We fly urgent medical goods between hospitals and laboratories on routes of about 3 km, own the aircraft and pay for their repairs. We need a six-rotor delivery drone with a cargo box.

1. Quantity: 100 aircraft a year.
2. Payload: 9 kg. The box must take a carton of 290 × 220 × 420 mm. It must be insulated; coolant travels with the goods.
3. Mass without cargo, batteries included: 23 kg.
4. With full payload it must hover for 0.35 h on 3.6 kW. Our chargers serve 44.4 V batteries.
5. It must run with its rotors turning inside our existing test cages, which are 2.5 m clear across. Height at most 700 mm. Without its arms, the body must pass an 800 mm doorway.
6. One person changes batteries and cargo from one side, without tools. No battery may weigh more than 3 kg.
7. One failed battery must not end the flight.
8. Our technicians must be able to replace a damaged arm on site with hand tools. An arm meant for the other direction of rotation must not go in.
9. Usual touchdown is at 0.5 m/s. It must survive 1 m/s, on concrete, wet grass or ice.
10. It flies in rain.
11. It carries a parachute that works without the autopilot and stops the rotors first. Opening shock is 3.5 kN.
12. It flies by itself, keeps a 5G link, and senses obstacles ahead and below.
13. Price class: middle. Cheap spares matter more to us than a low purchase price.
14. The maker is a sheet-metal, machining and plastics shop. It does no composite lay-up, and it pays for injection tools only where a part repeats several times in each aircraft.

The designer's answer:

**What six rotors must lift**

The brief allows 23 kg plus 9 kg. My mass sum comes to 26.6 kg empty: 8.0 in batteries, 2.5 in the box, 1.95 in rotors and 14.1 in everything else. I size for 35.6 kg, so each rotor hovers at 35.6 × 9.81 / 6 = 58 N. Control needs a reserve, so full thrust is 143 N, 2.5 times that.

Three other cases size the structure: the 3.5 kN parachute shock, which is 10 g; a 1 m/s landing, with ½ × 35.6 × 1² = 18 J to absorb; and cargo at 2.5 g.

**Propellers inside a 2.5 m cage**

Large discs save power. With motors on an 825 mm radius, 30-inch propellers span 2 × 825 + 762 = 2,412 mm and leave 63 mm between neighbouring tips. Thirty-two-inch propellers would need the motors on 843 mm to keep even 30 mm between tips, and would then fill all 2,500 mm.

Each propeller sits directly on a bought 8318 outrunner of 100 rpm/V. At 4,200 rpm its 5 N·m peak is 2.2 kW, against 55 A × 44.4 V = 2.4 kW supplied. Torque follows thrust, so hover needs about 5 × 58 / 143 = 2.0 N·m of the 2.5 N·m rating. Full thrust uses the whole peak. At 36 V the motor cannot pass 3,600 rpm, so a nearly empty battery allows at most 143 × (3,600 / 4,200)² = 105 N. The two 6901 bearings take 143 N of thrust. In cruise the propeller also rocks them with an estimated 4.5 N·m, or 225 N at each over their 20 mm spacing. Their static rating is about 1.4 kN.

Each disc is canted 4° about its arm, alternately. In hover that gives 58 × sin 4° × 0.825 = 3.3 N·m of yaw, added to 2.0 N·m of motor reaction.

**Batteries in front, arms beside them**

One 8 kg battery breaks both the lifting limit and the failure rule, and two of 4 kg are still too heavy. Three would pass, but do not divide evenly about a central spine. Four 2 kg packs do, two in each front bay. Together they hold 4 × 44.4 × 9 = 1,600 Wh. Each has its own protection and fuse; with one lost, hover draws 94 / 3 = 31 A from each of the others.

Radial front arms would run through the middle of the bays. I start them beside the bays and point them 17.5° off the centre line, which keeps their motors on the regular hexagon.

**Arms that unplug**

A folding arm passes the doorway, but a broken one still has to be rewired. A plug-in arm answers both needs. Its spigot enters a socket, a pin clocks it, and an M74 × 1.5 collar draws it home while a floating connector mates. The connector is turned half round for clockwise rotors, so a wrong arm stops pin on pin.

The load runs in a bought carbon tube, 42 × 40 mm. At the mouth of its sleeve, full thrust gives 143 N × 444 mm = 63 N·m, or 49 MPa. The same tube in aluminium would weigh 145 g instead of 83 g, six times over. Two ASA halves with 1 mm walls form the fairing and motor pod. At 600 of each a year, they earn injection tools.

**A flat-plate frame in place of lay-up**

Without lay-up, the choice is a load-bearing plastic hull or a separate frame. A thin formed hull is a poor seat for arm sockets, so I put a box of laser-cut 6061-T6 inside it. The lower deck is 2 mm thick, the upper 1.5 mm, and they stand 116.5 mm apart. Tabbed and bonded walls join them. Bored plates and blocks hold the sockets, so machining sets the arm angles.

The shells are formed from ASA sheet to a 1.5 mm skin. Nose, bay surrounds, masts and other intricate pieces are printed in PA12, which needs no tools at 100 aircraft a year. Flat parts get slots and tabs that locate them for bonding.

**Cargo that locks itself**

The box hangs on two acetal runners in aluminium rails. Flared funnels find the runners, and lopsided runner heads let the box in one way round only. A sprung plunger drops in at home and a switch reports the box in place. A flush quarter-turn latch shuts the drop-down door.

The floor sheet alone would sag, so eight aluminium battens carry the cargo to the side walls. Two would do at 2.5 g, where each would take 110 N. Spread along the batten, that is 110 × 351 / 8 = 4,830 N·mm on 83 mm³, or 58 MPa; all at mid-span it would be twice as much, 116 MPa, which 6063-T6 still bears. But the parachute's 10 g would make the spread load 4 × 58 = 232 MPa, beyond its yield, and the goods could break through; eight battens bring that to 58 MPa, or 116 MPa with all at mid-span. Once the aircraft is down to 32 kg, the same 3.5 kN is 3,500 / (32 × 9.81) = 11.1 g, which makes these 64 and 129 MPa, within the 170 MPa yield. A carton pushed right back misses the foremost batten, and the other seven then bear 74 and 148 MPa. Foam panels 8 mm thick line the box.

**Landing and falling**

Dampers would add parts to service, so the bought carbon legs and skids act as the springs. Milled 7075-T6 brackets lead each leg into both decks.

The parachute bridle pulls on two 4 mm lugs. Each takes 1,750 N over (20 − 9) × 4 = 44 mm² beside its eye, or 40 MPa. The parachute's trigger has its own cell and opens both motor enable lines before it fires.

**Leads, rain and sensors**

Each arm carries a 12 AWG pair and one signal lead inside its tube. Pack leads are 8 AWG. Each kind of lead has its own plug on the power board. Pods, hull and arm tubes drain downward, and an O-ring seals each arm joint.

Radar sits in the chin, the downward camera hangs behind the box, and satellite antennas stand on two masts. Four whips serve the 5G modem.

**Building and repairing it**

The lower shell and deck come first, then brackets, rails and electronics. Walls and sockets follow, and the upper deck and front bulkhead close the frame. Roof, nose and landing gear go on next. Arms are built aside and plugged in. Motor order is checked before the hatch is closed, because the six arm leads fit one another's headers.

In service, an arm comes off with one set screw and its collar. The computer comes out through the front bulkhead once the nose is off.

**Check against the brief**

1. Quantity: the processes suit 100 a year; capacity is to be tested.
2. Payload: thrust and the battens are met by calculation, the battens even at 11.1 g, the parachute's shock at 32 kg; the box's skin, runners and rails are to be load-tested at that. The carton fits: the narrowest opening is 327 × 253 mm, with about 474 mm of length behind the latch. Insulation is to be tested with all eight battens in, as they carry heat through the floor's foam.
3. Mass: missed, 26.6 kg against 23 kg. Aluminium and ASA are the price of doing without lay-up. That leaves 3.6 kg to lose. Decks and walls, about 1.7 kg by their cut areas, would lose some 0.7 kg if cut from bought carbon plate, whose price as a spare has to be worked out; the other 2.9 kg has no source yet, and a part-by-part mass budget must find it before release.
4. Hover: missed. 94 A × 44.4 V = 4.17 kW, and 80% of 1.6 kWh lasts 0.31 h. At 32 kg it would be 4.17 × (32 / 35.6)^1.5 = 3.55 kW, for 0.36 h; that is so close to the limits that only a hover test at that weight can settle it. The 44.4 V supply is met.
5. Size: met, with 2,412 mm across the discs, 613 mm height and 692 mm body width over the skid buffers. The cage leaves only 44 mm a side, so the aircraft must stand centred and be tied down there.
6. Exchange: battery mass is met, at 2 kg a pack. Packs and box leave at the front by hand catches, but the box's plunger sits 121 mm behind the box's front and is reached past its right side, so exchange by one person is to be tested.
7. Failed battery: not shown yet. Hover takes 31 A from each remaining pack, or 39 A at 36 V, but the packs' 100 A is a rating for 30 s; their continuous rating must be had from the supplier and cover this before release. Full thrust would take 330 / 3 = 110 A from each remaining pack, above its 100 A, so the autopilot then holds each to 100 A; to be tested in flight.
8. Arm exchange: met; the wrong rotation is blocked.
9. Landing: missed at 1 m/s on ice, where the decks may yield beside the leg brackets and must be inspected; the rest is to be tested. The carbon decks must be sized for that landing, with the upper one's ears still free to flex, and pass a drop test; this may cost some of their saving in mass. The model below lacks them and the rest of the mass saving, and both must be in before any aircraft is released.
10. Rain: to be tested. The 12 V plugs inside the hull are latched but not sealed. They feed the autopilot, so they are filled with dielectric grease each time they are plugged in, and the soldered board is coated with its sockets masked. A spray test of the whole aircraft has to prove it.
11. Parachute: the lugs meet 3.5 kN pulled straight up; a slanting pull, the frame behind them, deployment and rotor stop are to be tested.
12. Flight, link and sensing: equipment fitted, to be tested.
13. Price and spares: not costed; a priced parts list must show the price class and the cost of each spare before the design is frozen.
14. Maker's limits: met. There is no lay-up, and closed moulds are needed only for the arm halves, six of each, and the four rubber skid buffers.

Other weak spots remain. The packs put the centre of mass about 31 mm forward, so the front rotors lift some 6% more than the mean. The arms' first modes, estimated at 23 to 34 Hz, are crossed at every spin-up; how quickly the controllers must pass them has to be worked out, and the arms' swing measured there, before release. Fatigue at the root of the motor mount's tongue in fast cruise also needs a test.

design.py (build123d, millimetres) builds the pieces and their assembly, and ends with product, the parts list, where each made piece names the folder of its shop programs. Its other words: bodies: what moves as one, the first standing still; joins: how the copies of a body hold; joints: a tree, each at 0 in the pose drawn; stops: copies that meet at the end of a range; cables: drawn only; order: each copy with the way it comes from, and how far; show: about six seconds of the product at work; carries: the load of its use; yearly: how many are made in a year; spec: the ratings, loads, sizes and flows of such a product; drives: what moves each axis; tools: tool points with their payload; balances: it walks, flies, swims or balances. Part 1 of 5:

FILE: design.py
import math
from functools import cache

from build123d import *


# Heights count from the plane of the arm roots. The battery face looks toward -y.
ARM_HEIGHT = 437  # that plane, over the ground

# Rotors
MOTOR_CIRCLE_R = 825
ARM_L = 492  # collar face to motor axis
FRONT_TOE = 17.5  # the front arms, off the centre line
CANT = 4  # of each disc about its arm, for yaw
# bearing of the motor, heading of its arm, spin (+ is anticlockwise from above), bearing of the blades
ROTORS = [(300, 270 + FRONT_TOE, 1, 306), (0, 0, -1, 6), (60, 60, 1, 71), (120, 120, -1, 120), (180, 180, 1, 171), (240, 270 - FRONT_TOE, -1, 285)]
RADIAL, FRONT = (1, 2, 3, 4), (0, 5)  # which rotors have radial arms, and which start beside the bays
COLLAR_CIRCLE_R = MOTOR_CIRCLE_R - ARM_L

SKIN, HULL_DRAFT, HULL_EDGE_R, HULL_SEAM = 1.5, 4, 7, 0.3
FRONT_Y, TAIL_Y, WAIST = -250, 250, 238
FACET_BACK, FACET_OUT = 17, 52  # a front shoulder's face: behind the collar face, and outboard of the arm
SHOULDER_HEEL, WAIST_START_Y = (272, -125), -80
HULL_CORNER_R = (30, 13, 60, -30, 30, 40)  # from the front corner back; minus is hollow
ROOF_Z, ROOF_Y, ROOF_R = 100, -95, 1250  # the crown is a sphere
BELLY_Z, BELLY_FLAT, BELLY_RISE, BELLY_BLEND_R = -71, 223, 23, 15
SHOULDER_FROM, SHOULDER_ROOT_R, SHOULDER_END_R, SHOULDER_BLEND_R, SHOULDER_EDGE_R, SHOULDER_DRAFT = 215, 49, 42.5, 3, 2.5, 1.5
SHOULDER_TO = COLLAR_CIRCLE_R - FACET_BACK
ARM_NOTCH_D = 76
MOUTH_W, MOUTH_TOP, MOUTH_BACK_Y, MOUTH_R = 414, 66, -228, 8  # opening for bays and nose
RIDGE_Y, RIDGE_Z, PLINTH_SLOPE, PLINTH_BEVEL = -100, 104.5, 4, 30
PLINTH = [(62, -212), (112, -130), (112, 95)]  # right half of the raised top
PLINTH_CORNER_R = 25
COVER_T, SEAL_W, CAP_SEAL_W, COVER_SEAL_T, COVER_GAP, HATCH_WASHER = 1.5, 4.5, 3, 2.4, 1.6, (9, 3.2, 0.8)  # soft closed-cell foam, squeezed by a third
LAP_H, LAP_T, LAP_END_R = 12, 1.5, 308  # rubber strip behind the seam of the two shells
NOTCH_SEAL_D, NOTCH_SEAL_T, NOTCH_SEAL_AT = 78.5, 5, -22.6  # foam ring between a socket and the shells
HATCH, HATCH_CORNER_R = [(59, -108), (106, -30), (106, -3)], 10  # along the slope, from the ridge
HATCH_OPENING = [(40, -88), (82, -22)]
HATCH_SCREWS = [(0, -99), (45, -99), (75, -64), (96, -12), (32, -12)]  # right half
CAP_W, CAP_L, CAP_V, CAP_CORNER_R = 212, 188, 97, 22
CHUTE_Y, CHUTE_D, CHUTE_H, CHUTE_SCREW_PITCH, CHUTE_OPENING, CHUTE_OPENING_R = -15, 120, 158, (100, 36), (170, 140), 20
CHUTE_JOINTS = (24, 142)  # of the launcher and of the lid
# Eight snaps hold the cap on its seal; a push of about 100 N from below frees it
SNAP_PITCH, SNAP_W, SNAP_T, SNAP_DROP, SNAP_SPAN, SNAP_PAD, SNAP_BITE, SNAP_PLAY, SNAP_RAMPS = 76, 12, 1.5, 14, 7.5, 10, 0.8, 0.3, (25, 60)
BRIDLE_Y, BRIDLE_LUG_W, BRIDLE_LUG_T, BRIDLE_EYE_Z, BRIDLE_EYE_D, BRIDLE_SCREW_Z = -45, 20, 4, 62, 9, (2, 18, 34)  # for an opening shock of 10 g
DRAINS = [(105, -50), (105, -160), (30, 110)]  # right half of the belly
FRONT_POST, POST_PAD, POST_SCREW_PITCH = (181, -190), (23, 10), 12  # under each group of four roof screws
MIDDLE_POST, REAR_POST, POST_D, POST_TOP_D = (181, 0), (100, 150), 12, 9
LOCK_Y, LOCK_BARREL_D, LOCK_BASE_D, LOCK_KNOB_D, LOCK_KNOB_H, LOCK_DEPTH = -228, 12, 22, 20, 12, 22

PLATE_T, WEB_T, FACE_T, OUTER_WALL_T = 2, 1.5, 3, 2
LOWER_Z = BELLY_Z + SKIN  # underside of the lower deck
FLOOR_Z = LOWER_Z + PLATE_T
UPPER_Z = 49  # underside of the upper deck
TOP_Z = UPPER_Z + WEB_T
DECK_FRONT_Y, OUTER_WALL_X, INNER_WALL_X, BULKHEAD_Y, WALL_END_Y = -240, 204, 69, 52, 130
FACE_Y = DECK_FRONT_Y - FACE_T
DECK_HALF_W = OUTER_WALL_X + OUTER_WALL_T
DECK = [(DECK_HALF_W, DECK_FRONT_Y), (DECK_HALF_W, -48), (220, -34), (220, 34), (DECK_HALF_W, 48), (DECK_HALF_W, 135), (80, 208)]
TAB_L, TAB_PLAY, END_TAB_Z, EAR_W, WINDOW_R, BRACE_W, TIP_NOTCH_D, CHUTE_WINDOW_D = 20, 0.2, -10, 4, 8, 9, 5, 78
OUTER_TABS, INNER_TABS, BULKHEAD_TABS, FACE_TABS = (-200, -135, -70, 75), (-200, -90, 20), (-150, -40, 40, 150), (-170, -35, 35, 170)
EAR_RELIEF_L, EAR_RELIEF_DEPTH = OUTER_TABS[2] - OUTER_TABS[1] - TAB_L, 1  # the outer walls stand clear of the upper deck beside each leg's upright, so that its ear can flex
QUARTER_FROM, QUARTER_TO, QUARTER_TABS, CROSS_SLOT_W = 19, 126, (50, 96), 3.6  # web from a rear arm's root to the outer wall, out from the arm's axis
# lightening windows (left, right, front or low, back or high, and the slope of a brace across it)
LOWER_WINDOWS = [(82, 132, -200, -122), (82, 132, -100, 0), (156, 194, -60, 0), (142, 194, -198, -174), (78, 196, 25, 42), (132, 184, 74, 116), (60, 104, 80, 156)]
LOWER_SPINE_WINDOWS = [(-36, 36, -228, -110), (-58, 58, -98, -62), (-48, 48, 66, 168), (-58, 58, 32, 44)]
UPPER_WINDOWS = [(82, 192, -176, -117), (84, 192, -87, -14), (82, 192, 25, 42), (116, 186, 66, 100), (74, 104, 66, 128), (124, 151, -230, -188), (74, 96, -230, -188)]
UPPER_SPINE_WINDOWS = [(-58, 58, -230, -192), (-24, 24, -182, -138), (-58, 58, -128, -100), (-56, 56, 66, 180)]
OUTER_WALL_WINDOWS = [(-208, -132, -54, 37, 1), (-122, -46, -54, 37, -1), (-32, 42, -54, 37, 1), (62, 108, -28, 16)]
INNER_WALL_WINDOWS = [(-228, -148, -55, 37, 1), (-138, -58, -55, 37, 1), (-32, 40, -55, 37, -1)]
BULKHEAD_WINDOWS = [(8, 60, -55, 37), (84, 192, -55, -20, 1), (125, 150, -8, 37)]
QUARTER_WINDOWS = [(48, 104, -55, 37, -1)]
WALL_GROMMETS = [(76, 30), (76, -42)]  # for the leads of a front and a side arm
FACE_BOTTOM, FACE_TOP, FACE_VENT = -72, 65, (-54, 54, -52, 46)  # the computer comes out through the vent

# Arm roots, along the arm from the collar's outer face
COLLAR_D, COLLAR_L, COLLAR_LIP, COLLAR_RELIEF = 81, 16, 2.5, 4.5
COLLAR_THREAD, COLLAR_PITCH, LEAD_IN = 74, 1.5, 0.5  # M74 x 1.5
FLANGE_D, FLANGE_T = 71.6, 3
SOCKET_FACE = -COLLAR_LIP - FLANGE_T
SOCKET_BORE, SOCKET_NECK_BORE, SOCKET_WALL, SOCKET_THREAD_L, SOCKET_RING_T, SOCKET_GROMMET_AT = 68, 66.4, 1.2, 12, 2, -102
SOCKET_WAIST, SOCKET_NECK = SOCKET_BORE + 2 * SOCKET_WALL, SOCKET_NECK_BORE + 2 * SOCKET_WALL
SEAT_D, BOND_GAP, BOND_PLAY = 71, 0.05, 0.2  # glue lines between machined faces, and at cut, moulded or printed ones
SPIGOT_END, SPIGOT_PLAY, FERRULE_WALL, FERRULE_STEP, FERRULE_WEB_AT, COLLAR_LOCK_AT = -33.5, 0.1, 1.5, -14, (6.5, 9.5), -11.5
ORING_BORE, ORING_CORD, ORING_AT, GROOVE_W, GROOVE_D = 65, 1.5, -9, 2, 65.6
# Radial dowels: the upper key clocks the arm, the lower one the plug plate; the locks set a long socket's cant
KEY_D, KEY_L, KEY_PRESS_D, KEY_SLIP_D, KEYS, LOCK_BEARINGS = 4, 10, 3.98, 4.05, ((90, -32), (270, -36)), (90, 260, 280)
KEY_SLOT_W, KEY_SLOT_DEPTH = 4.1, 3
# An arm's connector mates as its spigot goes home. Both halves are turned half round for a clockwise rotor, so that a wrong arm stops pin on pin
PLUG_PLATE_AT, PLUG_FACE_AT, ARM_PLUG, PLUG_NOSE, PLUG_TAIL, PLUG_SCREW_PITCH, GUIDE_X, GUIDE_D, GUIDE_L = -37, -25.5, (50, 16), (18, 10, 6), (24, 10, 8), 42, 14, 4, 8.5
ROOT_R, ROOT_T, ROOT_RING_D, ROOT_POST_W, ROOT_SCREW_X = 208, 10, 82, 10, {1: 24, -1: 26}  # the screws' pitch tells the two spins apart
BLOCK_FACE, BLOCK_T, BLOCK_FOOT_L, BLOCK_TAP_X, BLOCK_SCREW_Y, BLOCK_SCREW_Z = -28, 12, 14, -43, -226.5, (-48, -28, 12, 31)
BLOCK_POST_X, BLOCK_KNEE, BLOCK_STAY_Y = 22, 36, -156  # two stays of the upper deck hold a block's outer post

ARM_WALL, ARM_BOND_LINE, ROOT_D, ROOT_SCREW_AT, ROOT_SCREW_DEPTH = 1, 0.15, 66, 10, 7.5
# along the arm, rise of its axis, half width, half height
ARM_ROWS = [(23, 0, 33, 33), (40, 0, 31.5, 31.5), (60, 0, 29, 29), (85, 0.5, 26.5, 26.5),
            (115, 1.5, 24.5, 24.5), (160, 4, 23.5, 23.5), (200, 6, 23, 23), (240, 8.5, 23, 23), (280, 11, 23, 23), (320, 13.5, 23, 23), (355, 15.5, 23, 23),
            (388, 18, 23.5, 23.5), (412, 20, 25, 24), (429, 21.5, 29, 25.5), (443, 22.5, 35, 27), (456, 22.5, 41, 27)]
SPAR_D, SPAR_BORE, SPAR_L, SPAR_START, SPAR_RISE, SPAR_PLAY = 42, 40, 416, (14, 0, -5), 3.4, 0.2
SPAR_SLEEVE_D, SPAR_SLEEVE_L, SPAR_SEAT_BORE, SPAR_RIVET_AT = 45, 34, 38, 18  # the ferrule's grip on the spar; rivets from either end
ARM_DRAIN_D, ARM_DRAIN_AT, ARM_DRAIN_BEARING = 3, 4, 278  # lets out the rain that runs down the spar from the pod; underneath, beside the glue seam
RIBS, RIB_T, MOULD_DRAFT = [(85, 0.5), (160, 0.5), (260, 0.4), (350, 0.4), (425, 0.5)], 0.6, 0.6  # saddles that place each half on the spar: along the arm, and root radius
# The pegs at the pod's nose set the halves to each other; the far pegs and the root screws stand in slots along the arm, as the halves shrink unlike
NOSE_PEGS, FAR_PEGS, PEG_SLIDE = [(546, 10), (546, 32)], [(70, 25.6), (70, -25.4), (436, 46)], 1.4  # along the arm and up
PEG_D, PEG_L, PEG_PLAY, PEG_BOSS_D = 2, 3, 0.2, 4
GATE_ROWS, GATE_D, GATE_PAD_D, GATE_INSET = (4, 12), 1.7, 2.2, 1.5  # the right half is gated on pads inside its wall, clear of the glue seam
POD_D, POD_BOTTOM, POD_TOP, POD_BELLY_Z, POD_BELLY_R, POD_EDGE_R, POD_OPENING_D = 114, -8, 51, 21, 90, 8, 90
MOTOR_Z, MOUNT_T, MOUNT_H, MOUNT_RIB_W, MOUNT_CORNER_R, LEAD_SLOT_X = 17.5, 3, 9, 6, 4.5, -28
MOUNT_OUTLINE = [(20, 24.5), (-18, 24.5), (-50, 17)]  # from the motor's axis
MOUNT_RING_X, MOUNT_RING_BORE, MOUNT_PLUG_L, MOUNT_PLUG_WALL = -59, 28, 28, 1.2
HAUNCH_L, HAUNCH_RISE, HAUNCH_R = 17, 10, 4  # the tongue deepens above and below toward the ring, and blends into it
POD_FLOOR_T, STANDOFF_Y, STANDOFF_L = 1.2, 21.5, 15
POD_FLOOR_Z = MOTOR_Z - MOUNT_H - STANDOFF_L - POD_FLOOR_T
POD_VENT_W, POD_VENT_L, POD_VENT_R, POD_VENT_BEARINGS = 4, 7, 34.5, (45, 60, 75, 105, 120, 135)  # cooling inlets and drains
LAMP_X, LAMP_D, LAMP_H, LAMP_NECK_D, LAMP_NECK_H, LAMP_STEM_L = 35, 15, 17, 12, 3, 6.5
ESC, ESC_X, ESC_SCREW_PITCH = (56, 36, 13), -4, 40

# Motor 8318, from its base
MOTOR_D, MOTOR_H, MOTOR_PCD, MOTOR_BASE_D, MOTOR_BASE_T, MOTOR_TUBE_D = 92, 37, 40, 52, 8, 29
STATOR_D, STATOR_YOKE_D, STATOR_BORE, STATOR_Z, STATOR_H, SLOTS, TOOTH_W, COIL_W = 83, 65, 60, 10, 18, 36, 2.6, 5.2
POLES, MAGNET_T, MAGNET_W, AIR_GAP, BELL_Z, BELL_TOP, BELL_HUB_D, BELL_HUB_T = 40, 1.5, 5.6, 0.4, STATOR_Z, 35, 42, 7.5
COIL_OVERHANG, BACK_IRON_T, BELL_TOP_T, BELL_VENTS, BELL_VENT_D = 2.5, 1.6, 3, 10, 15
SHAFT_D, BEARING_D, BEARING_W, BEARING_RING_D, BEARING_Z = 12, 24, 6, 15.8, (3, 23)  # bearing 6901
# Propeller 30 x 10.5: radius, chord, pitch angle, thickness, rise
PROP_HUB_D, PROP_HUB_T, PROP_PCD, PROP_PILOT_D, CLAMP_D = 44, 8, 31, 10, 42
BLADE_ROWS = [(14, 30, 0, 6.5, 0), (45, 42, 9, 6.5, 1.5), (80, 61, 17, 6, 4), (125, 70, 18, 5.5, 5), (190, 63, 13, 4.5, 5), (260, 50, 10, 3.5, 5),
              (325, 35, 8, 2.5, 5), (365, 23, 7, 1.5, 5), (381, 11, 6, 1, 5)]
BLADE_AXIS = 0.38  # share of the chord ahead of the pitch axis
AIRFOIL = [(1, 0), (0.7, 0.42), (0.35, 0.65), (0.08, 0.38), (0, 0), (0.08, -0.25), (0.35, -0.3), (0.7, -0.12)]

# Packs and bays
BAY_X, PACK_PITCH, PACK_W, PACK_BOTTOM, PACK_TOP, PACK_END_Y = 137.5, 64, 58, -63, 45, 40
PACK_CAP_L, PACK_CAP_BOTTOM, PACK_CAP_TOP, PACK_PLAY = 20, -62, 51, 0.5
PACK_GRIP = [(-10, 40), (-24, 36), (-32, 24), (-32, 10), (-27, 1), (-22, 1), (-22, 22), (-10, 28)]  # side view of the handle
PACK_GRIP_W, PACK_RECESS, PACK_GAUGE = 36, (46, 90, 10), (26, 7, -49)
CATCH_W, CATCH_T, CATCH_Y, CATCH_H, CATCH_BITE, CATCH_TRAVEL = 20, 5, -9, 10, 3, 4
SURROUND_X, SURROUND_L, SURROUND_WALL = (69.5, 208), 16, 2
BEZEL_W, BEZEL_T, BEZEL_BOTTOM, BEZEL_TOP, LUG_D, LUG_X, LUG_Z = 132, 6, -69, 59, 8, (-62, 0, 62), (-67.5, 58)
BEZEL_L = SURROUND_L + BEZEL_T
RAIL_W, RAIL_H, RAIL_L, RAIL_Y, RAIL_SCREW_PITCH, RAIL_PLAY, RAIL_RAMP = 6, 7, 266, -100, 230, 0.5, 30
PACK_NOSE_L, PACK_NOSE_TAPER = 20, (2, 3, 7)  # a pack's end draws in at the sides, below and above, to find its bay
JACK, JACK_Z, JACK_SCREW_PITCH, JACK_TAIL, JACK_NOSE = (28, 11.5, 46), 14, 36, (20, 6, 20), (22, 8, 20)  # pack connector

# Nose, from the front bulkhead
NOSE_W, NOSE_FACE_W, NOSE_WALL, NOSE_BOTTOM, NOSE_CREASE_Z, NOSE_SHELF_Z, NOSE_TOP = 138, 102, 2, -70, -11, 55, 90
NOSE_L, NOSE_CHIN_L, NOSE_SHELF_L, NOSE_CHEEK_L, NOSE_BROW_L, NOSE_SIDE_L = 39, 26, 30, 14, 3, 14
NOSE_FACE_TOP, NOSE_NICHE_W, NOSE_NICHE_FLARE, NOSE_CROWN_W = 42, 104, 6, 128
NOSE_TONGUE, NOSE_TONGUE_Z = (3.5, 100), -5  # under each bay's surround, so that the nose comes off from outside
FAN_X, FAN_Z, FAN_S, FAN_T, FAN_PITCH, FAN_MOUTH_D, FILTER_T = 21, 18, 40, 10, 32, 32, 1  # 40 mm fan
FAN_BORE, FAN_HUB_D, FAN_HOLE_D, FAN_BLADES, MESH_PITCH = 37.4, 21, 3.5, 7, 3.4
RADAR, RADAR_DROP = (59, 48, 12), 31
BUTTON_X, BUTTON_Y, BUTTON_BARREL_D, BUTTON_HEAD_D, BUTTON_CAP_D, BUTTON_DEPTH, BUTTON_TRAVEL = 37, -15, 16, 18, 12, 26, 2.5

# Masts and antennas
MAST_X, FOOT_D, FOOT_TOP_D, FOOT_TOP = 263, 46, 43, 62
MAST_D, MAST_BORE, MAST_H, MAST_LEAN, MAST_FLANGE_D, MAST_FLANGE_T, MAST_PLATE_D, MAST_PLATE_T, MAST_PCD = 20, 15, 69, 18, 42, 5, 56, 3, 32
GNSS_D, GNSS_SKIRT_D, GNSS_SKIRT_H, GNSS_H, GNSS_PITCH, COAX_HOLE_D = 62, 66, 7, 45, (16, 40), 16
SADDLE_Z, COAX_JACK, COAX_JACK_Z, COAX_JACK_H = 25, 6, 37, 17  # a mast stands on its socket, and its lead unplugs there
WHIP_L, WHIP_D, WHIP_TIP_D, WHIP_REACH, AERIAL_D, AERIAL_H, AERIAL_STEM_L = 215, 12, 6, 17, 14, 18, 6.5
AERIAL_FRONT, AERIAL_SIDE_X = (260, -207), 293
SHOULDER_SAG = 0.5  # a nut stands this far off the hollow side of a shoulder
SMA_D, SMA_PITCH, SMA_L, SMA_AF, SMA_Z = 6.35, 0.706, 6, 8, 11  # SMA, 1/4-36

# Landing gear: the carbon legs and skids are its springs. A usual touchdown is 0.5 m/s. They are to bear 1 m/s, but on ice the decks may then yield
TRACK, LEG_Y, SPLAY, TUBE_D, SKID_L = 660, 102, 22, 20, 524
LEG_WALL, SKID_WALL = 1.5, 1
BUFFER_D, BUFFER_L, BUFFER_END_T, BUFFER_GROOVES, BUFFER_GRIP = 32, 30, 5, (10, 19), 1
SKID_Z = BUFFER_D / 2 - ARM_HEIGHT
SLEEVE_D, TEE_L, TEE_H, TEE_SEAT, TEE_LUG, TEE_SLIT = 25, 44, 50, 12, (9, 11, 13), 1.5
BRACKET_W, BRACKET_HEEL, BRACKET_T, BRACKET_SCREW_X, BRACKET_SCREW_Y, BRACKET_WINDOW_R, LEG_PLAY = 26, -10, 3, 8, 7, 3.5, 0.2
UPRIGHT_W, UPRIGHT_ROOT, UPRIGHT_TIP, UPRIGHT_GAP, UPRIGHT_R = 12, 13, 9, 2, 6.5  # carries a leg's moment to the upper deck
BOSS_FROM, BOSS_TO, LEG_SEAT, LEG_BOLT_AT = 22, 48, 16, 36  # down the leg from the deck
LEG_TOP_X = TRACK / 2 - (LOWER_Z - SKID_Z) * math.tan(math.radians(SPLAY))
UPRIGHT_X, UPRIGHT_H = DECK_HALF_W + UPRIGHT_GAP - LEG_TOP_X, UPPER_Z - LOWER_Z
BRACKET_TOE = UPRIGHT_X + UPRIGHT_ROOT
LEG_L = (LOWER_Z - SKID_Z) / math.cos(math.radians(SPLAY)) - LEG_SEAT - TEE_SEAT

# Cargo box: a formed back and door on a hot-bent sleeve
BOX_W, BOX_H, BOX_R, BOX_WALL, BOX_Z, SLEEVE_SEAM = 354, 280, 14, 1.2, -247, 0.2
BOX_FRONT_Y, BOX_BACK_Y, PAN_L, PAN_EDGE_R, PAN_DRAFT = -266, 250, 24, 7, 3
FORM_PLAY = 0.1  # under latch and hinges, as a formed wall runs thick
DOOR_SEAL_T, DOOR_GAP = 3, 2  # soft closed-cell foam, squeezed by a third
SLEEVE_FROM, SLEEVE_TO = BOX_FRONT_Y + PAN_L + DOOR_GAP, BOX_BACK_Y - PAN_L - SLEEVE_SEAM
HOOP_W, HOOP_T, LINER_T, BATTEN, BATTEN_WALL, BATTENS = 12, 4, 8, (12, 8), 1, 8  # as many battens as the parachute's shock needs
BATTEN_L, BATTEN_END_R = BOX_W - 2 * (BOX_WALL + BOND_PLAY), BOX_R - BOX_WALL  # as sawn, and the round of its ends
LINER_FROM, LINER_TO = SLEEVE_FROM + HOOP_T, SLEEVE_TO - HOOP_T / 2
LINER_L = LINER_TO - LINER_FROM
FLOOR_PANEL_L = (LINER_L - BATTENS * BATTEN[0]) / (BATTENS + 1)
HINGE_X, HINGE_L, HINGE_LEAF, HINGE_T, HINGE_SCREW_AT, HINGE_SCREW_PITCH = 80, 56, 16, 3, 10, 32
HINGE_HEEL, KNUCKLE_D, HINGE_PIN_D, DOOR_SWING = 7.5, 5, 2.4, 90
LATCH_Z, LATCH_D, LATCH_HOLE_D, LATCH_L, LATCH_DIAL_D, LATCH_REACH = 104, 62, 50, 14, 42, 28
PULL_D, PULL_TONGUE, PULL_DROP, PULL_SEAM = 33, (16, 21), 2.5, 0.7  # the ring pull that lies in the dial
LATCH_FLANGE_T, LATCH_NUT, LATCH_SPINDLE_D, LATCH_SQUARE, LATCH_CAM, LATCH_RAMP = 2.5, (56, 4), 10, 7, (14, 2.5), (3, 1.2)
SLIDE_X, SLIDE_FROM, SLIDE_TO, SLIDE_H, SLIDE_WALL, SLIDE_RIB, SLIDE_LIP_T, SLIDE_SCREW_Y = 144, -216, 137, 14, 1.5, (8, 5), 2.4, (-208, -110, 12, 62)
FUNNEL_L, FUNNEL_FLARE, FUNNEL_GRIP = 22, 5, 8  # flared mouth of a rail
# Both runners have their wider wing toward -x, so that the box goes in one way round only
RUNNER_WINGS, RUNNER_HEAD_T, RUNNER_STEM_W, RUNNER_FROM, RUNNER_TO, SLIDE_PLAY, HEAD_PLAY = (-9, 6), 6, 6, -165, 125, 0.5, 0.8
RUNNER_NOSE_L, RUNNER_TIP_W, RUNNER_SCREW_Y = 16, 1.5, range(-130, 101, 46)  # the stem's ramp lifts the plunger
RUNNER_HOLE_D, RUNNER_HOLE_Z = 12, 8  # lightening holes, below the plunger's track
RUNNER_STRIP, STRIP_OFFSET = (30, 280, 1.2), 3  # backing under the roof
STOP_D, STOP_H, STOP_SQUEEZE = 10, 6, 0.5  # rubber that presses each runner forward, against the plunger
STOP_Y = RUNNER_TO + STOP_D / 2 - STOP_SQUEEZE
PLUNGER_Y, PLUNGER_Z, KEEP_D, TARGET_Y, TARGET, SENSOR_D, SENSOR_L, SENSOR_GAP = -145, -90.5, 5.4, -156, (5, 8), 8, 30, 1  # lock on the right, proximity switch on the left
PLUNGER_PIN_D, PLUNGER_TRAVEL, PLUNGER_THREAD, PLUNGER_HEX, PLUNGER_KNOB = 5, 5, (10, 17), (13, 6), (21, 20)  # index plunger M10 x 1
HANGER_T, HANGER_W, HANGER_WALL, HANGER_SCREW_PITCH = 12, 30, 3, 20  # blocks for the plunger and the switch
CAMERA, CAMERA_Z, CAMERA_SCREW_PITCH = (260, 38, 40), -132, (162, 22)
TAIL_W, TAIL_T, TAIL_FROM, TAIL_TO, TAIL_FLANGE_W, TAIL_SCREW_X, TAIL_SCREW_Y = 140, 2, 56, 300, 18, 60, (64, 196)  # stiff enough to be tumbled
TAIL_CHEEK, TAIL_TAB_W, TAIL_TAB_R = [(TAIL_FROM, 12), (196, 31), (258, 31), (284, 81)], 19, 3  # along a cheek, and its depth there

# Avionics (size, place, screw pitch)
COMPUTER, COMPUTER_Y, COMPUTER_PITCH = (104, 110, 44), -165, (88, 94)
AUTOPILOT, AUTOPILOT_Y, AUTOPILOT_PITCH, DAMPER_D, DAMPER_H, DAMPER_WALL = (80, 48, 20), -160, (68, 36), 12, 12, 0.7
RADIO, RADIO_Y, RADIO_PITCH = (52, 40, 16), -212, 40  # satellite receiver over the right bay, modem over the left
CONVERTER, CONVERTER_AT, CONVERTER_PITCH = (40, 60, 18), (116, 100), 48
PORT_D, COAX_PORT_D, PORT_L, PORT_PITCH, COAX_PORT_PITCH = 10, 7, 9, 18, 11  # keyed round sockets, each with its plug
COMPUTER_PORT_Z, CHUTE_PORT_Z, CAMERA_PORT_X = 28, (46, 88), -32
BOARD, BOARD_Y, BOARD_PITCH, BOARD_LIFT = (180, 112, 2), 118, (168, 100), 10
BOARD_Z = FLOOR_Z + BOARD_LIFT
XT60, XT60_PITCH, XT60_HOLE = (8, 15.5, 24), 7.2, 4.5  # mated Amass XT60
AS150, AS150_PITCH, AS150_HOLE = (34, 16, 40), 18, 7  # mated Amass AS150
JWPF, JWPF_H = {2: (8.2, 7.1), 3: (8.5, 9.1), 4: (8.5, 11.1), 6: (12.9, 9.9), 8: (12.6, 11.9)}, 25  # mated JST JWPF, by its poles
MICRO_FIT, MICRO_FIT_H = {4: (8.8, 9.7), 6: (8.8, 12.7), 8: (8.8, 15.7), 10: (8.8, 18.7)}, 18  # mated Molex Micro-Fit 3.0, by its poles
PACK_PLUGS = [(-54, -14), (-54, -38), (54, -38), (54, -14)]  # on the board, from its middle
ARM_PLUGS = [(80, 31), (80, 9), (51, 45), (-51, 45), (-80, 9), (-80, 31)]
CAN_PLUGS = [(49, 26), (49, 8), (23, 46), (-23, 46), (-49, 8), (-49, 26)]
AUX_PLUGS = {"Converter A": (81, -22), "Converter B": (-81, -22), "Computer": (-9, -46), "Power button": (9, -46), "Right packs": (9, -28), "Left packs": (-9, -28),
             "Autopilot A": (9, -10), "Autopilot B": (-9, -10), "Ground lock A": (9, 8), "Ground lock B": (-9, 8), "Parachute": (0, 26)}
# Each kind of lead has a plug of its own, so that it fits no header with other pins: series, poles, and where it goes
LEAD_PLUGS = {"Signal plug": ("JWPF", 8, [f"Arm {k} signals" for k in range(1, 7)]), "Pack bus plug": ("JWPF", 6, ["Right packs", "Left packs"]),
              "Parachute plug": ("JWPF", 4, ["Parachute"]), "Ground lock plug": ("JWPF", 3, ["Ground lock A", "Ground lock B"]), "Button plug": ("JWPF", 2, ["Power button"]),
              "Converter plug": ("Micro-Fit", 4, ["Converter A", "Converter B"]), "Computer plug": ("Micro-Fit", 6, ["Computer"]),
              "Autopilot bus plug": ("Micro-Fit", 8, ["Autopilot B"]), "Autopilot PWM plug": ("Micro-Fit", 10, ["Autopilot A"])}
HEADERS = {**dict(zip(LEAD_PLUGS["Signal plug"][2], CAN_PLUGS)), **AUX_PLUGS}
TAIL_GROMMET, SWITCH_GROMMET = (CAMERA_PORT_X, 186), (-213, -168)
GROMMET, BIG_GROMMET = (8, 5, 12, 1.8), (16, 12, 21, 2)  # hole, bore, and the flanges' diameter and thickness

# Holes and standard parts
M3_CLEAR, M4_CLEAR, M4_CLOSE, M8_CLEAR, M3_HEAD_HOLE, M4_HEAD_HOLE = 3.4, 4.5, 4.1, 8.2, 7, 9
TAPPING_PILOT, INSERT_D, RIVET_NUT_HOLE, RIVET_NUT_HEAD_T = 2.3, 4, 5, 0.8
TAP_DEPTH, UNIT_TAP_DEPTH = 10, 8  # blind M4 and M3
PITCHES = {3: 0.5, 4: 0.7, 8: 1, 10: 1, 12: 0.75, 16: 1}
BUTTON_HEADS, CAP_HEADS, NUTS = {3: (5.7, 1.65, 2), 4: (7.6, 2.2, 2.5)}, {3: (5.5, 3, 2.5), 4: (7, 4, 3)}, {3: (5.5, 2.4), 4: (7, 3.2), 8: (13, 4), 12: (15, 3), 16: (18, 3)}
LOCK_NUT_M3, SET_SCREW_M3 = (5.2, 4), (4, 1.5, 0.75)  # collar and height; length, tip and how far it stands out
TAPPING, RIVET_NUT, CLINCH_NUT, STANDOFF_AF, STUD_L, INSERT_L = (2.9, 5.5, 2.4), (4.9, 8, 9), (5.4, 0.9, 7.9, 2), 5.5, 6, 4
RIVET, RIVET_HOLE, RIVET_GRIP = (3.2, 6.7, 1.3, 4.6), 3.3, 2.5  # blind rivet: body, head, crown and blind end

UP, DOWN = (Align.CENTER, Align.CENTER, Align.MIN), (Align.CENTER, Align.CENTER, Align.MAX)
SIDES = (1, -1)


def sin(angle):
    return math.sin(math.radians(angle))


def cos(angle):
    return math.cos(math.radians(angle))


def tan(angle):
    return math.tan(math.radians(angle))


def mirrored(points):
    """The right half of a figure, then its left half."""
    return [*points, *((-x, y) for x, y in reversed(points))]


def grid(pitch_x, pitch_y, x=0, y=0):
    return [(x + i * pitch_x / 2, y + j * pitch_y / 2) for i in SIDES for j in SIDES]


def ring(d, count, start=0):
    return [(d / 2 * cos(start + 360 * k / count), d / 2 * sin(start + 360 * k / count)) for k in range(count)]


def both_sides(windows):
    return [*windows, *((-right, -left, low, high, *(-way for way in brace)) for left, right, low, high, *brace in windows)]


def cut_windows(windows, radius=WINDOW_R):
    """Rounded windows, cut from the open sketch; a brace parts one into two triangles."""
    for left, right, low, high, *brace in windows:
        width, height = right - left, high - low
        with BuildSketch(mode=Mode.PRIVATE) as window:
            Rectangle(width, height)
            for way in brace:
                Rectangle(width + height, BRACE_W, rotation=way * math.degrees(math.atan2(height, width)), mode=Mode.SUBTRACT)
            fillet(window.vertices(), radius / 2 if brace else min(radius, width / 3, height / 3))
        add(Pos((left + right) / 2, (low + high) / 2) * window.sketch, mode=Mode.SUBTRACT)


def cut_holes(points, d):
    with Locations(*points):
        Circle(d / 2, mode=Mode.SUBTRACT)


def bore(places, d, depth, above=0):
    """Holes that run down from each place, cut from the open part."""
    with Locations(*(place * Pos(0, 0, above) for place in places)):
        Cylinder(d / 2, depth + above, align=DOWN, mode=Mode.SUBTRACT)


def facing(point, normal):
    return Location(Plane(point, z_dir=normal))


def pair(pitch, along_y=False):
    return [(0, s * pitch / 2) if along_y else (s * pitch / 2, 0) for s in SIDES]


def radial(bearing, radius, z):
    """A place on a round about z, looking outward."""
    return Rot(0, 0, bearing) * Pos(radius, 0, z) * Rot(0, 90, 0)


# ---- Places, in the hull's frame ----
def root_place(k):
    """Collar face of arm k: x runs out along the arm."""
    bearing, heading = ROTORS[k][:2]
    return Pos(MOTOR_CIRCLE_R * cos(bearing), MOTOR_CIRCLE_R * sin(bearing)) * Rot(0, 0, heading) * Pos(-ARM_L, 0)


def arm_place(k):
    return root_place(k) * Rot(CANT * ROTORS[k][2], 0, 0)


def pod_place(k):
    return arm_place(k) * Pos(ARM_L, 0)


def rotor_place(k):
    return pod_place(k) * Pos(0, 0, MOTOR_Z) * Rot(0, 0, ROTORS[k][3] - ROTORS[k][1])


def on_roof(x, y, inset=0):
    centre = Vector(0, ROOF_Y, ROOF_Z - ROOF_R)
    normal = Vector(x, y - ROOF_Y, math.sqrt(ROOF_R ** 2 - x ** 2 - (y - ROOF_Y) ** 2)) / ROOF_R
    return facing(centre + normal * (ROOF_R - inset), normal)


def post_place(x, y):
    """Stands on the upper deck; x points away from the crown."""
    return Pos(x, y, TOP_Z) * Rot(0, 0, math.degrees(math.atan2(y - ROOF_Y, x)))


def post_top(x, y):
    reach = math.hypot(x, y - ROOF_Y)
    return Pos(-reach, -ROOF_Y, -TOP_Z) * on_roof(reach, ROOF_Y, SKIN + BOND_GAP)


def shoulder_r(x):
    return SHOULDER_ROOT_R + (SHOULDER_END_R - SHOULDER_ROOT_R) * (x - SHOULDER_FROM) / (SHOULDER_TO - SHOULDER_FROM)


ALONG_ARM = Location(Plane((0, 0, 0), x_dir=(0, 1, 0), z_dir=(1, 0, 0)))  # lays a piece's z along the arm, with its y up
HATCH_PLACE, CAP_PLACE = (Pos(0, RIDGE_Y, RIDGE_Z) * Rot(way * PLINTH_SLOPE, 0, 0) for way in SIDES)
HATCH_HOLES = mirrored(HATCH_SCREWS)[:-1]
COVER_SCREWS = [HATCH_PLACE * Pos(*p) for p in HATCH_HOLES]
POSTS = [at for post in (FRONT_POST, MIDDLE_POST, REAR_POST) for at in mirrored([post])]
POST_PAD_SCREWS = grid(POST_SCREW_PITCH, POST_SCREW_PITCH)
ROOF_SCREWS = [*(post_place(*post) * post_top(*post) * Pos(*at, SKIN + BOND_GAP) for post in POSTS[:2] for at in POST_PAD_SCREWS), *(on_roof(*post) for post in POSTS[2:])]
OPENING_PLACE = CAP_PLACE * Pos(0, (CHUTE_Y - RIDGE_Y) / cos(PLINTH_SLOPE))
MASTS = [Rot(0, 0, 90 - 90 * s) * Pos(MAST_X, 0, FOOT_TOP) for s in SIDES]
MAST_SCREWS = ring(MAST_PCD, 3, 60)
MAST_HOLES = [(mast * Pos(x, y, math.sqrt(shoulder_r(MAST_X + x) ** 2 - y ** 2) - FOOT_TOP), d) for mast in MASTS
              for (x, y), d in (((0, 0), COAX_HOLE_D), *((at, M3_CLEAR) for at in MAST_SCREWS))]
SHOULDER_TAPER = math.degrees(math.atan2(SHOULDER_ROOT_R - SHOULDER_END_R, SHOULDER_TO - SHOULDER_FROM))
# antenna bases: z stands out of the belly, and y points to the whip
AERIALS = [*(Pos(s * AERIAL_FRONT[0], AERIAL_FRONT[1], BELLY_Z + (AERIAL_FRONT[0] - BELLY_FLAT) * tan(BELLY_RISE)) * Rot(0, 180 - s * BELLY_RISE, 0) for s in SIDES),
           *(Pos(s * AERIAL_SIDE_X, 0, -shoulder_r(AERIAL_SIDE_X)) * Rot(0, 180 - s * SHOULDER_TAPER, 0) * Rot(0, 0, 180) for s in SIDES)]
PACK_X = [s * BAY_X + t * PACK_PITCH / 2 for s in (-1, 1) for t in (-1, 1)]
BLOCKS = [root_place(k) * Pos(BLOCK_FACE - BLOCK_T, 0) * ALONG_ARM for k in FRONT]
ROOT_SCREWS = [*(tuple((Rot(0, 0, ROTORS[k][1]) * Pos(ROOT_R + ROOT_T / 2, s * ROOT_SCREW_X[ROTORS[k][2]])).position)[:2] for k in RADIAL for s in SIDES),
               *(tuple((block * Pos(s * BLOCK_TAP_X, 0, BLOCK_T / 2)).position)[:2] for block, s in zip(BLOCKS, SIDES))]
STAY_SCREWS = [tuple((block * Pos(s * BLOCK_POST_X, 0, BLOCK_T / 2)).position)[:2] for block, s in zip(BLOCKS, SIDES)]
QUARTER_BEARING, QUARTER_R = ROTORS[2][1], ROOT_R - WEB_T / 2
# quarter webs, by their middle planes: x runs to the outer wall, and y up
QUARTERS = [Location(Plane((s * QUARTER_R * cos(QUARTER_BEARING), QUARTER_R * sin(QUARTER_BEARING), 0), x_dir=(s * sin(QUARTER_BEARING), -cos(QUARTER_BEARING), 0),
                           z_dir=(-cos(QUARTER_BEARING), -s * sin(QUARTER_BEARING), 0))) for s in SIDES]
CROSS_AT = (OUTER_WALL_X + OUTER_WALL_T / 2 - QUARTER_R * cos(QUARTER_BEARING)) / sin(QUARTER_BEARING)  # where a web and the wall are halved into each other
CROSS_Y = (QUARTERS[0] * Pos(CROSS_AT, 0)).position.Y
RAIL_SCREWS = [(x, RAIL_Y + s * RAIL_SCREW_PITCH / 2) for x in PACK_X for s in SIDES]
LEGS = [Pos(s * LEG_TOP_X, t * LEG_Y, LOWER_Z) * Rot(0, 0, 90 - 90 * s) for s in SIDES for t in SIDES]
BRACKET_SCREWS = [(BRACKET_SCREW_X, s * BRACKET_SCREW_Y) for s in SIDES]
UPRIGHT_SCREWS = grid(2 * (LEG_TOP_X + UPRIGHT_X) + UPRIGHT_TIP, 2 * LEG_Y)
LEG_SCREWS = [tuple((leg * Pos(*p)).position)[:2] for leg in LEGS for p in BRACKET_SCREWS]
DOWN_LEG = Rot(0, 180 - SPLAY, 0)  # z runs down the leg
SLIDE_SCREWS, STOP_SCREWS = [(s * SLIDE_X, y) for y in SLIDE_SCREW_Y for s in SIDES], mirrored([(SLIDE_X, STOP_Y)])
SLIDE_LEFT, SLIDE_RIGHT = RUNNER_WINGS[0] - HEAD_PLAY, RUNNER_WINGS[1] + HEAD_PLAY  # the room in a rail
HANGER_AT = [(SLIDE_X + SLIDE_RIGHT + SLIDE_WALL + SLIDE_PLAY + HANGER_T / 2, PLUNGER_Y), (SLIDE_LEFT - SLIDE_X - SLIDE_WALL - SLIDE_PLAY - HANGER_T / 2, TARGET_Y)]
HANGER_SCREWS = [(x, y + s * HANGER_SCREW_PITCH / 2) for x, y in HANGER_AT for s in SIDES]
TAIL_SCREWS = [(s * TAIL_SCREW_X, y) for y in TAIL_SCREW_Y for s in SIDES]
CHUTE_SCREWS = grid(*CHUTE_SCREW_PITCH, y=CHUTE_Y)
BOARD_SCREWS = grid(*BOARD_PITCH, y=BOARD_Y)
UNIT_SCREWS = [*grid(*COMPUTER_PITCH, y=COMPUTER_Y), *grid(2 * CONVERTER_AT[0], CONVERTER_PITCH, y=CONVERTER_AT[1])]
DAMPERS = grid(*AUTOPILOT_PITCH, y=AUTOPILOT_Y)
RADIO_SCREWS = [(s * BAY_X + t * RADIO_PITCH / 2, RADIO_Y) for s in SIDES for t in SIDES]
BEZEL_SCREWS = [(s * BAY_X + x, z) for s in (-1, 1) for x in LUG_X for z in LUG_Z]
JACK_SCREWS = [(x, JACK_Z + s * JACK_SCREW_PITCH / 2) for x in PACK_X for s in SIDES]
CHIN_SLOPE = math.degrees(math.atan2(NOSE_L - NOSE_CHIN_L, NOSE_CREASE_Z - NOSE_BOTTOM))
RADAR_PLACE = Pos(0, -NOSE_L, NOSE_CREASE_Z) * Rot(90 + CHIN_SLOPE, 0, 0) * Pos(0, -RADAR_DROP)
FANS = [Pos(s * FAN_X, -NOSE_L, FAN_Z) * Rot(90, 0, 0) for s in SIDES]
MAST_TOP = Pos((MAST_H - MAST_PLATE_T) * tan(MAST_LEAN), 0, MAST_H)
HINGE_SCREWS = [(s * HINGE_X + t * HINGE_SCREW_PITCH / 2) for s in SIDES for t in SIDES]
HINGE_Y = SLEEVE_FROM - DOOR_GAP / 2
RUNNER_SCREWS = [(s * SLIDE_X, y) for s in SIDES for y in RUNNER_SCREW_Y]
PAN_SKIRT = Pos(0, -BOX_H / 2, 0) * Rot(90 - PAN_DRAFT, 0, 0)  # z stands out of the door's lower edge, y runs forward

# ---- Hull ----
@cache
def hull_prism(inset, way):
    """The plan outline, drawn up (way 1) or down (-1) with its draft."""
    facet = root_place(FRONT[0]) * Pos(-FACET_BACK, FACET_OUT)
    outer = facet.position
    inner_x = outer.X - (outer.Y - FRONT_Y) / tan(FRONT_TOE)
    half = [(inner_x, FRONT_Y), (outer.X, outer.Y), SHOULDER_HEEL, (WAIST, WAIST_START_Y), (WAIST, WAIST * tan(30)), (2 * (WAIST - TAIL_Y * sin(60)), TAIL_Y)]
    height = ROOF_Z + 10
    with BuildPart() as prism:
        with BuildSketch():
            Polygon(*mirrored(half), align=None)
            if inset:
                offset(amount=-inset, kind=Kind.INTERSECTION)
        extrude(amount=way * height)
        draft(prism.faces().filter_by(Axis.Z, reverse=True), Plane((0, 0, 0), z_dir=(0, 0, way)), HULL_DRAFT)
        for corner, radius in zip(mirrored(half), HULL_CORNER_R + HULL_CORNER_R[::-1]):
            uprights = prism.edges().filter_by(lambda e: e.bounding_box().size.Z > height - 1)
            fillet(min(uprights, key=lambda e: e.distance_to((*corner, 0))), abs(radius - inset))
    return prism.part


@cache
def shoulder(inset):
    """A round shoulder along x, closed by a drafted end."""
    with BuildPart() as cone:
        with BuildSketch(Plane.XZ):
            Polygon((SHOULDER_FROM, 0), (SHOULDER_FROM, inset - SHOULDER_ROOT_R), (SHOULDER_TO + 5, inset - shoulder_r(SHOULDER_TO + 5)), (SHOULDER_TO + 5, 0), align=None)
        revolve(axis=Axis.X)
        split(bisect_by=Plane((SHOULDER_TO - inset, 0, 0), z_dir=(cos(SHOULDER_DRAFT), 0, sin(SHOULDER_DRAFT))), keep=Keep.BOTTOM)
        fillet(cone.edges().filter_by(lambda e: e.geom_type != GeomType.LINE and e.center().X > SHOULDER_TO - 5), SHOULDER_EDGE_R - inset)
    return cone.part


def add_shoulders(hull, inset, way):
    for k in RADIAL:
        add(Rot(90 - 90 * way, 0, 0) * Rot(0, 0, way * ROTORS[k][1]) * shoulder(inset))
    split(bisect_by=Plane.XY, keep=Keep.TOP if way > 0 else Keep.BOTTOM)
    def at_root(edge):
        radius = math.hypot(edge.center().X, edge.center().Y)
        return edge.geom_type != GeomType.LINE and WAIST - 10 < radius < WAIST + 5 and 30 < edge.bounding_box().size.Z < SHOULDER_ROOT_R
    fillet(hull.edges().filter_by(at_root), SHOULDER_BLEND_R + inset)


@cache
def plinth(inset):
    """The raised top that carries hatch and parachute cap: two slopes that meet in a ridge."""
    drop = 30
    with BuildPart() as raised:
        with BuildSketch(Plane.XY.offset(RIDGE_Z - drop)) as foot:
            Polygon(*mirrored(PLINTH), align=None)
            offset(amount=(drop - 8) * tan(PLINTH_BEVEL) - inset / cos(PLINTH_BEVEL), kind=Kind.INTERSECTION)
        extrude(amount=drop + 1)
        draft(raised.faces().filter_by(Axis.Z, reverse=True), Plane.XY.offset(RIDGE_Z - drop), PLINTH_BEVEL)
        fillet(raised.edges().filter_by(lambda e: e.bounding_box().size.Z > drop), PLINTH_CORNER_R - inset)
        for place in (HATCH_PLACE, CAP_PLACE):
            split(bisect_by=Plane(place).offset(-inset), keep=Keep.BOTTOM)
    return raised.part


def crown(inset):
    return Pos(0, ROOF_Y, ROOF_Z - ROOF_R) * Rot(90, 0, -90) * Solid.make_sphere(ROOF_R - inset)


@cache
def hull_top(inset):
    with BuildPart() as hull:
        add(hull_prism(inset, 1))
        add(crown(inset), mode=Mode.INTERSECT)
        fillet(hull.faces().filter_by(GeomType.SPHERE)[0].edges(), HULL_EDGE_R - inset)
        add_shoulders(hull, inset, 1)
        add(plinth(inset))
    return hull.part


@cache
def hull_belly(inset):
    reach = 200
    with BuildPart() as hull:
        add(hull_prism(inset, -1))
        with BuildSketch(Plane.XZ) as section:
            Polygon(*mirrored([(BELLY_FLAT, BELLY_Z), (BELLY_FLAT + reach, BELLY_Z + reach * tan(BELLY_RISE)), (BELLY_FLAT + reach, reach)]), align=None)
            fillet(section.vertices().group_by(Axis.Y)[0], BELLY_BLEND_R)
            if inset:
                offset(amount=-inset, kind=Kind.INTERSECTION)
        extrude(amount=2 * reach, both=True, mode=Mode.INTERSECT)
        edges = [edge for face in hull.faces() if face.normal_at().Z < -0.8 for edge in face.edges()]
        fillet([edge for edge in edges if sum(edge.is_same(other) for other in edges) == 1], HULL_EDGE_R - inset)
        add_shoulders(hull, inset, -1)
    return hull.part


def cut_mouth_and_arm_notches(low, high):
    with BuildSketch(Plane.XY.offset(low)) as mouth:
        with Locations((0, MOUTH_BACK_Y)):
            RectangleRounded(MOUTH_W, 60, MOUTH_R, align=(Align.CENTER, Align.MAX))
    extrude(mouth.sketch, high - low, mode=Mode.SUBTRACT)
    bore([root_place(k) * Pos(-FACET_BACK + 2, 0) * ALONG_ARM for k in range(6)], ARM_NOTCH_D, 11)


def hatch_opening(margin=0):
    with BuildSketch() as opening:
        Polygon(*mirrored(HATCH_OPENING), align=None)
        fillet(opening.vertices(), WINDOW_R)
        if margin:
            offset(amount=margin)
    return opening.sketch


def chute_opening(margin=0):
    with BuildSketch() as opening:
        RectangleRounded(*(size + 2 * margin for size in CHUTE_OPENING), CHUTE_OPENING_R + margin)
    return opening.sketch


def make_upper_shell():
    with BuildPart() as shell:
        add(hull_top(0))
        add(hull_top(SKIN), mode=Mode.SUBTRACT)
        split(bisect_by=Plane.XY.offset(HULL_SEAM / 2))
        cut_mouth_and_arm_notches(-1, MOUTH_TOP)
        extrude(Pos(0, RIDGE_Y, MOUTH_TOP) * hatch_opening(), ROOF_Z, mode=Mode.SUBTRACT)
        extrude(Pos(0, CHUTE_Y, MOUTH_TOP) * chute_opening(), ROOF_Z, mode=Mode.SUBTRACT)
        bore(COVER_SCREWS, RIVET_NUT_HOLE, 4, 2)
        bore(ROOF_SCREWS, M3_CLEAR, 4, 2)
        bore([on_roof(0, LOCK_Y)], LOCK_BARREL_D + 0.2, 4, 2)
        for place, d in MAST_HOLES:
            bore([place], d, 4, 2)
    return shell.part


BELLY_HOLES = {M4_HEAD_HOLE: ROOT_SCREWS + CHUTE_SCREWS, M3_HEAD_HOLE: RAIL_SCREWS + BOARD_SCREWS + UNIT_SCREWS, GROMMET[0]: [TAIL_GROMMET, SWITCH_GROMMET],
               M4_CLEAR: SLIDE_SCREWS + STOP_SCREWS + HANGER_SCREWS + TAIL_SCREWS + mirrored(DRAINS)}
BRACKET_WINDOWS = [(LEG_TOP_X + BRACKET_HEEL - 2, LEG_TOP_X + BRACKET_TOE + 2, s * LEG_Y - BRACKET_W / 2 - 2, s * LEG_Y + BRACKET_W / 2 + 2) for s in SIDES]


def make_lower_shell():
    with BuildPart() as shell:
        add(hull_belly(0))
        add(hull_belly(SKIN), mode=Mode.SUBTRACT)
        split(bisect_by=Plane.XY.offset(-HULL_SEAM / 2), keep=Keep.BOTTOM)
        cut_mouth_and_arm_notches(BELLY_Z - 1, 1)
        with BuildSketch(Plane.XY.offset(BELLY_Z - 1)):
            for left, right, front, back in both_sides(BRACKET_WINDOWS):
                with Locations(((left + right) / 2, (front + back) / 2)):
                    RectangleRounded(right - left, back - front, BRACKET_WINDOW_R)
        extrude(amount=4, mode=Mode.SUBTRACT)
        for d, points in BELLY_HOLES.items():
            bore([Pos(*p, LOWER_Z) for p in points], d, 3, 1)
        bore(AERIALS, M8_CLEAR, 3, 1)
    return shell.part


def make_hatch():
    with BuildPart() as hatch:
        with BuildSketch() as outline:
            Polygon(*mirrored(HATCH), align=None)
            fillet(outline.vertices(), HATCH_CORNER_R)
            cut_holes(HATCH_HOLES, M3_CLEAR)
        extrude(amount=COVER_T)
    return hatch.part


def make_hatch_seal():
    with BuildPart() as seal:
        with BuildSketch():
            add(hatch_opening(1 + SEAL_W))
            add(hatch_opening(1), mode=Mode.SUBTRACT)
        extrude(amount=COVER_SEAL_T)
    return seal.part


def make_chute_cap():
    with BuildPart() as cap:
        with BuildSketch():
            RectangleRounded(CAP_W, CAP_L, CAP_CORNER_R)
        extrude(amount=COVER_T)
    return cap.part


def make_cap_seal():
    with BuildPart() as seal:
        with BuildSketch():
            add(chute_opening(1 + CAP_SEAL_W))
            add(chute_opening(1), mode=Mode.SUBTRACT)
        extrude(amount=COVER_SEAL_T)
    return seal.part


def make_cap_snap():
    """A U spring under the cap; x points to the opening's edge, under which its barb lies."""
    under, tip = -COVER_GAP - SKIN, SNAP_PLAY + SNAP_BITE
    low = under - SNAP_BITE / tan(SNAP_RAMPS[1])
    with BuildPart() as snap:
        with BuildSketch(Plane.XZ):
            with Locations((-SNAP_SPAN / 2, 0)):
                SlotOverall(2 * SNAP_DROP, SNAP_SPAN, rotation=90)
                SlotOverall(2 * (SNAP_DROP - SNAP_T), SNAP_SPAN - 2 * SNAP_T, rotation=90, mode=Mode.SUBTRACT)
            Rectangle(2 * SNAP_SPAN, SNAP_DROP, align=(Align.CENTER, Align.MAX), mode=Mode.INTERSECT)
            Rectangle(SNAP_SPAN, 2, mode=Mode.SUBTRACT)
            with Locations((SNAP_T - SNAP_SPAN, 0)):
                Rectangle(SNAP_PAD, SNAP_T, align=Align.MAX)
            Polygon((0, under + SNAP_PLAY / tan(SNAP_RAMPS[1])), (0, low - tip / tan(SNAP_RAMPS[0])), (tip, low), align=None)
        extrude(amount=SNAP_W / 2, both=True)
    return snap.part


@cache
def lap_strips():
    """The strip behind the seam, as it lies round the hull: the tail's length, then the right quarter's and flank's."""
    with BuildPart() as strips:
        with BuildSketch() as band:
            add(hull_top(SKIN).faces().sort_by(Axis.Z)[0])
            for k in RADIAL:
                with Locations(Rot(0, 0, ROTORS[k][1]) * Pos(LAP_END_R + 2 * LAP_T, 0)):
                    Rectangle(COLLAR_D, 2 * COLLAR_D, align=(Align.MIN, Align.CENTER), mode=Mode.SUBTRACT)
            offset(amount=-BOND_PLAY, kind=Kind.INTERSECTION)
            add(offset(band.sketch, -LAP_T, kind=Kind.INTERSECTION, mode=Mode.PRIVATE), mode=Mode.SUBTRACT)
            for k in RADIAL:
                with Locations(Rot(0, 0, ROTORS[k][1]) * Pos(LAP_END_R, 0)):
                    Rectangle(COLLAR_D, 2 * COLLAR_D, align=(Align.MIN, Align.CENTER), mode=Mode.SUBTRACT)
            with Locations(*(root_place(k) * Pos(-FACET_BACK, 0) for k in FRONT)):
                Rectangle(COLLAR_L, COLLAR_D, mode=Mode.SUBTRACT)
        extrude(amount=LAP_H / 2, both=True)
    return [min(strips.solids(), key=lambda strip: strip.distance_to(at)) for at in ((0, TAIL_Y, 0), (WAIST, LEG_Y, 0), (*SHOULDER_HEEL, 0))]


def make_tail_strip():
    return lap_strips()[0]


def make_quarter_strip():
    return lap_strips()[1]


def make_flank_strip():
    return lap_strips()[2]


def make_notch_seal():
    with BuildPart() as seal:
        Cylinder(NOTCH_SEAL_D / 2, NOTCH_SEAL_T, align=UP)
        Hole(SOCKET_WAIST / 2)
    return seal.part


def roof_post(at, padded=False):
    top = post_top(*at)
    with BuildPart() as post:
        Cone(POST_D / 2, POST_TOP_D / 2, top.position.Z + 2, align=UP)
        if padded:
            with Locations(top):
                Cylinder(POST_PAD[0] / 2, POST_PAD[1], align=DOWN)
        split(bisect_by=Plane(top), keep=Keep.BOTTOM)
        bore([*(top * Pos(*p) for p in (POST_PAD_SCREWS if padded else [(0, 0)])), Rot(180, 0, 0)], TAPPING_PILOT, POST_PAD[1], 1)
    return post.part


def make_front_post():
    return roof_post(FRONT_POST, padded=True)


def make_roof_post():
    return roof_post(MIDDLE_POST)


def make_rear_post():
    return roof_post(REAR_POST)


def make_nose():
    inside = NOSE_WALL

    def block(inset):
        with BuildPart() as solid:
            with BuildSketch(Plane.YZ):
                Polygon((5, NOSE_BOTTOM), (5, NOSE_SHELF_Z), (-NOSE_SHELF_L, NOSE_SHELF_Z), (-NOSE_L, NOSE_FACE_TOP), (-NOSE_L, NOSE_CREASE_Z), (-NOSE_CHIN_L, NOSE_BOTTOM), align=None)
                if inset:
                    offset(amount=-inset, kind=Kind.INTERSECTION)
            extrude(amount=NOSE_W, both=True)
            with BuildSketch():
                Polygon(*mirrored([(NOSE_FACE_W / 2, -NOSE_L), (NOSE_W / 2, -NOSE_SIDE_L), (NOSE_W / 2, 5)]), align=None)
                if inset:
                    offset(amount=-inset, kind=Kind.INTERSECTION)
            extrude(amount=NOSE_TOP, both=True, mode=Mode.INTERSECT)
        return solid.part

    with BuildPart() as nose:
        add(block(0))
        add(block(inside), mode=Mode.SUBTRACT)
        split(bisect_by=Plane.XZ)
        with BuildSketch(Plane.YZ):  # crown in front of the brow
            Polygon((-NOSE_BROW_L, NOSE_SHELF_Z), (-NOSE_BROW_L, NOSE_TOP), (-NOSE_CHEEK_L + 4, NOSE_TOP - 1), (-NOSE_CHEEK_L - NOSE_NICHE_FLARE, NOSE_SHELF_Z), align=None)
        extrude(amount=NOSE_CROWN_W / 2, both=True)
        with BuildSketch(Plane.XY.offset(NOSE_SHELF_Z)):  # niche for the buttons and the number plate
            wide, narrow = NOSE_NICHE_W / 2 + NOSE_NICHE_FLARE, NOSE_NICHE_W / 2 - NOSE_NICHE_FLARE
            Polygon(*mirrored([(wide, -NOSE_L), (wide, -NOSE_CHEEK_L - NOSE_NICHE_FLARE), (narrow, -NOSE_BROW_L - inside)]), align=None)
        extrude(amount=NOSE_TOP, mode=Mode.SUBTRACT)
        with BuildSketch(Plane.XZ):
            with Locations(*((s * (NOSE_W + NOSE_TONGUE[0]) / 2, NOSE_TONGUE_Z) for s in SIDES)):
                Rectangle(*NOSE_TONGUE)
        extrude(amount=NOSE_WALL)
        bore(FANS, FAN_MOUTH_D, inside + 1, 1)
        bore([fan * Pos(*p) for fan in FANS for p in grid(FAN_PITCH, FAN_PITCH)], M3_CLEAR, inside + 1, 1)
        bore([Pos(s * BUTTON_X, BUTTON_Y, NOSE_SHELF_Z) for s in SIDES], BUTTON_BARREL_D + 0.4, inside + 1, 1)
        with Locations(RADAR_PLACE):
            Box(RADAR[0] + 0.4, RADAR[1] + 0.4, 2 * inside + 1, mode=Mode.SUBTRACT)
    return nose.part


def cut_bay(x):
    """Openings for two packs and holes for six screws, cut from the open sketch."""
    half = PACK_W / 2 + PACK_PLAY
    cut_windows([(x + at - half, x + at + half, PACK_BOTTOM - PACK_PLAY, PACK_CAP_TOP + PACK_PLAY) for at in (-PACK_PITCH / 2, PACK_PITCH / 2)], 3)
    cut_holes([(x + at, z) for at in LUG_X for z in LUG_Z], M3_CLEAR)
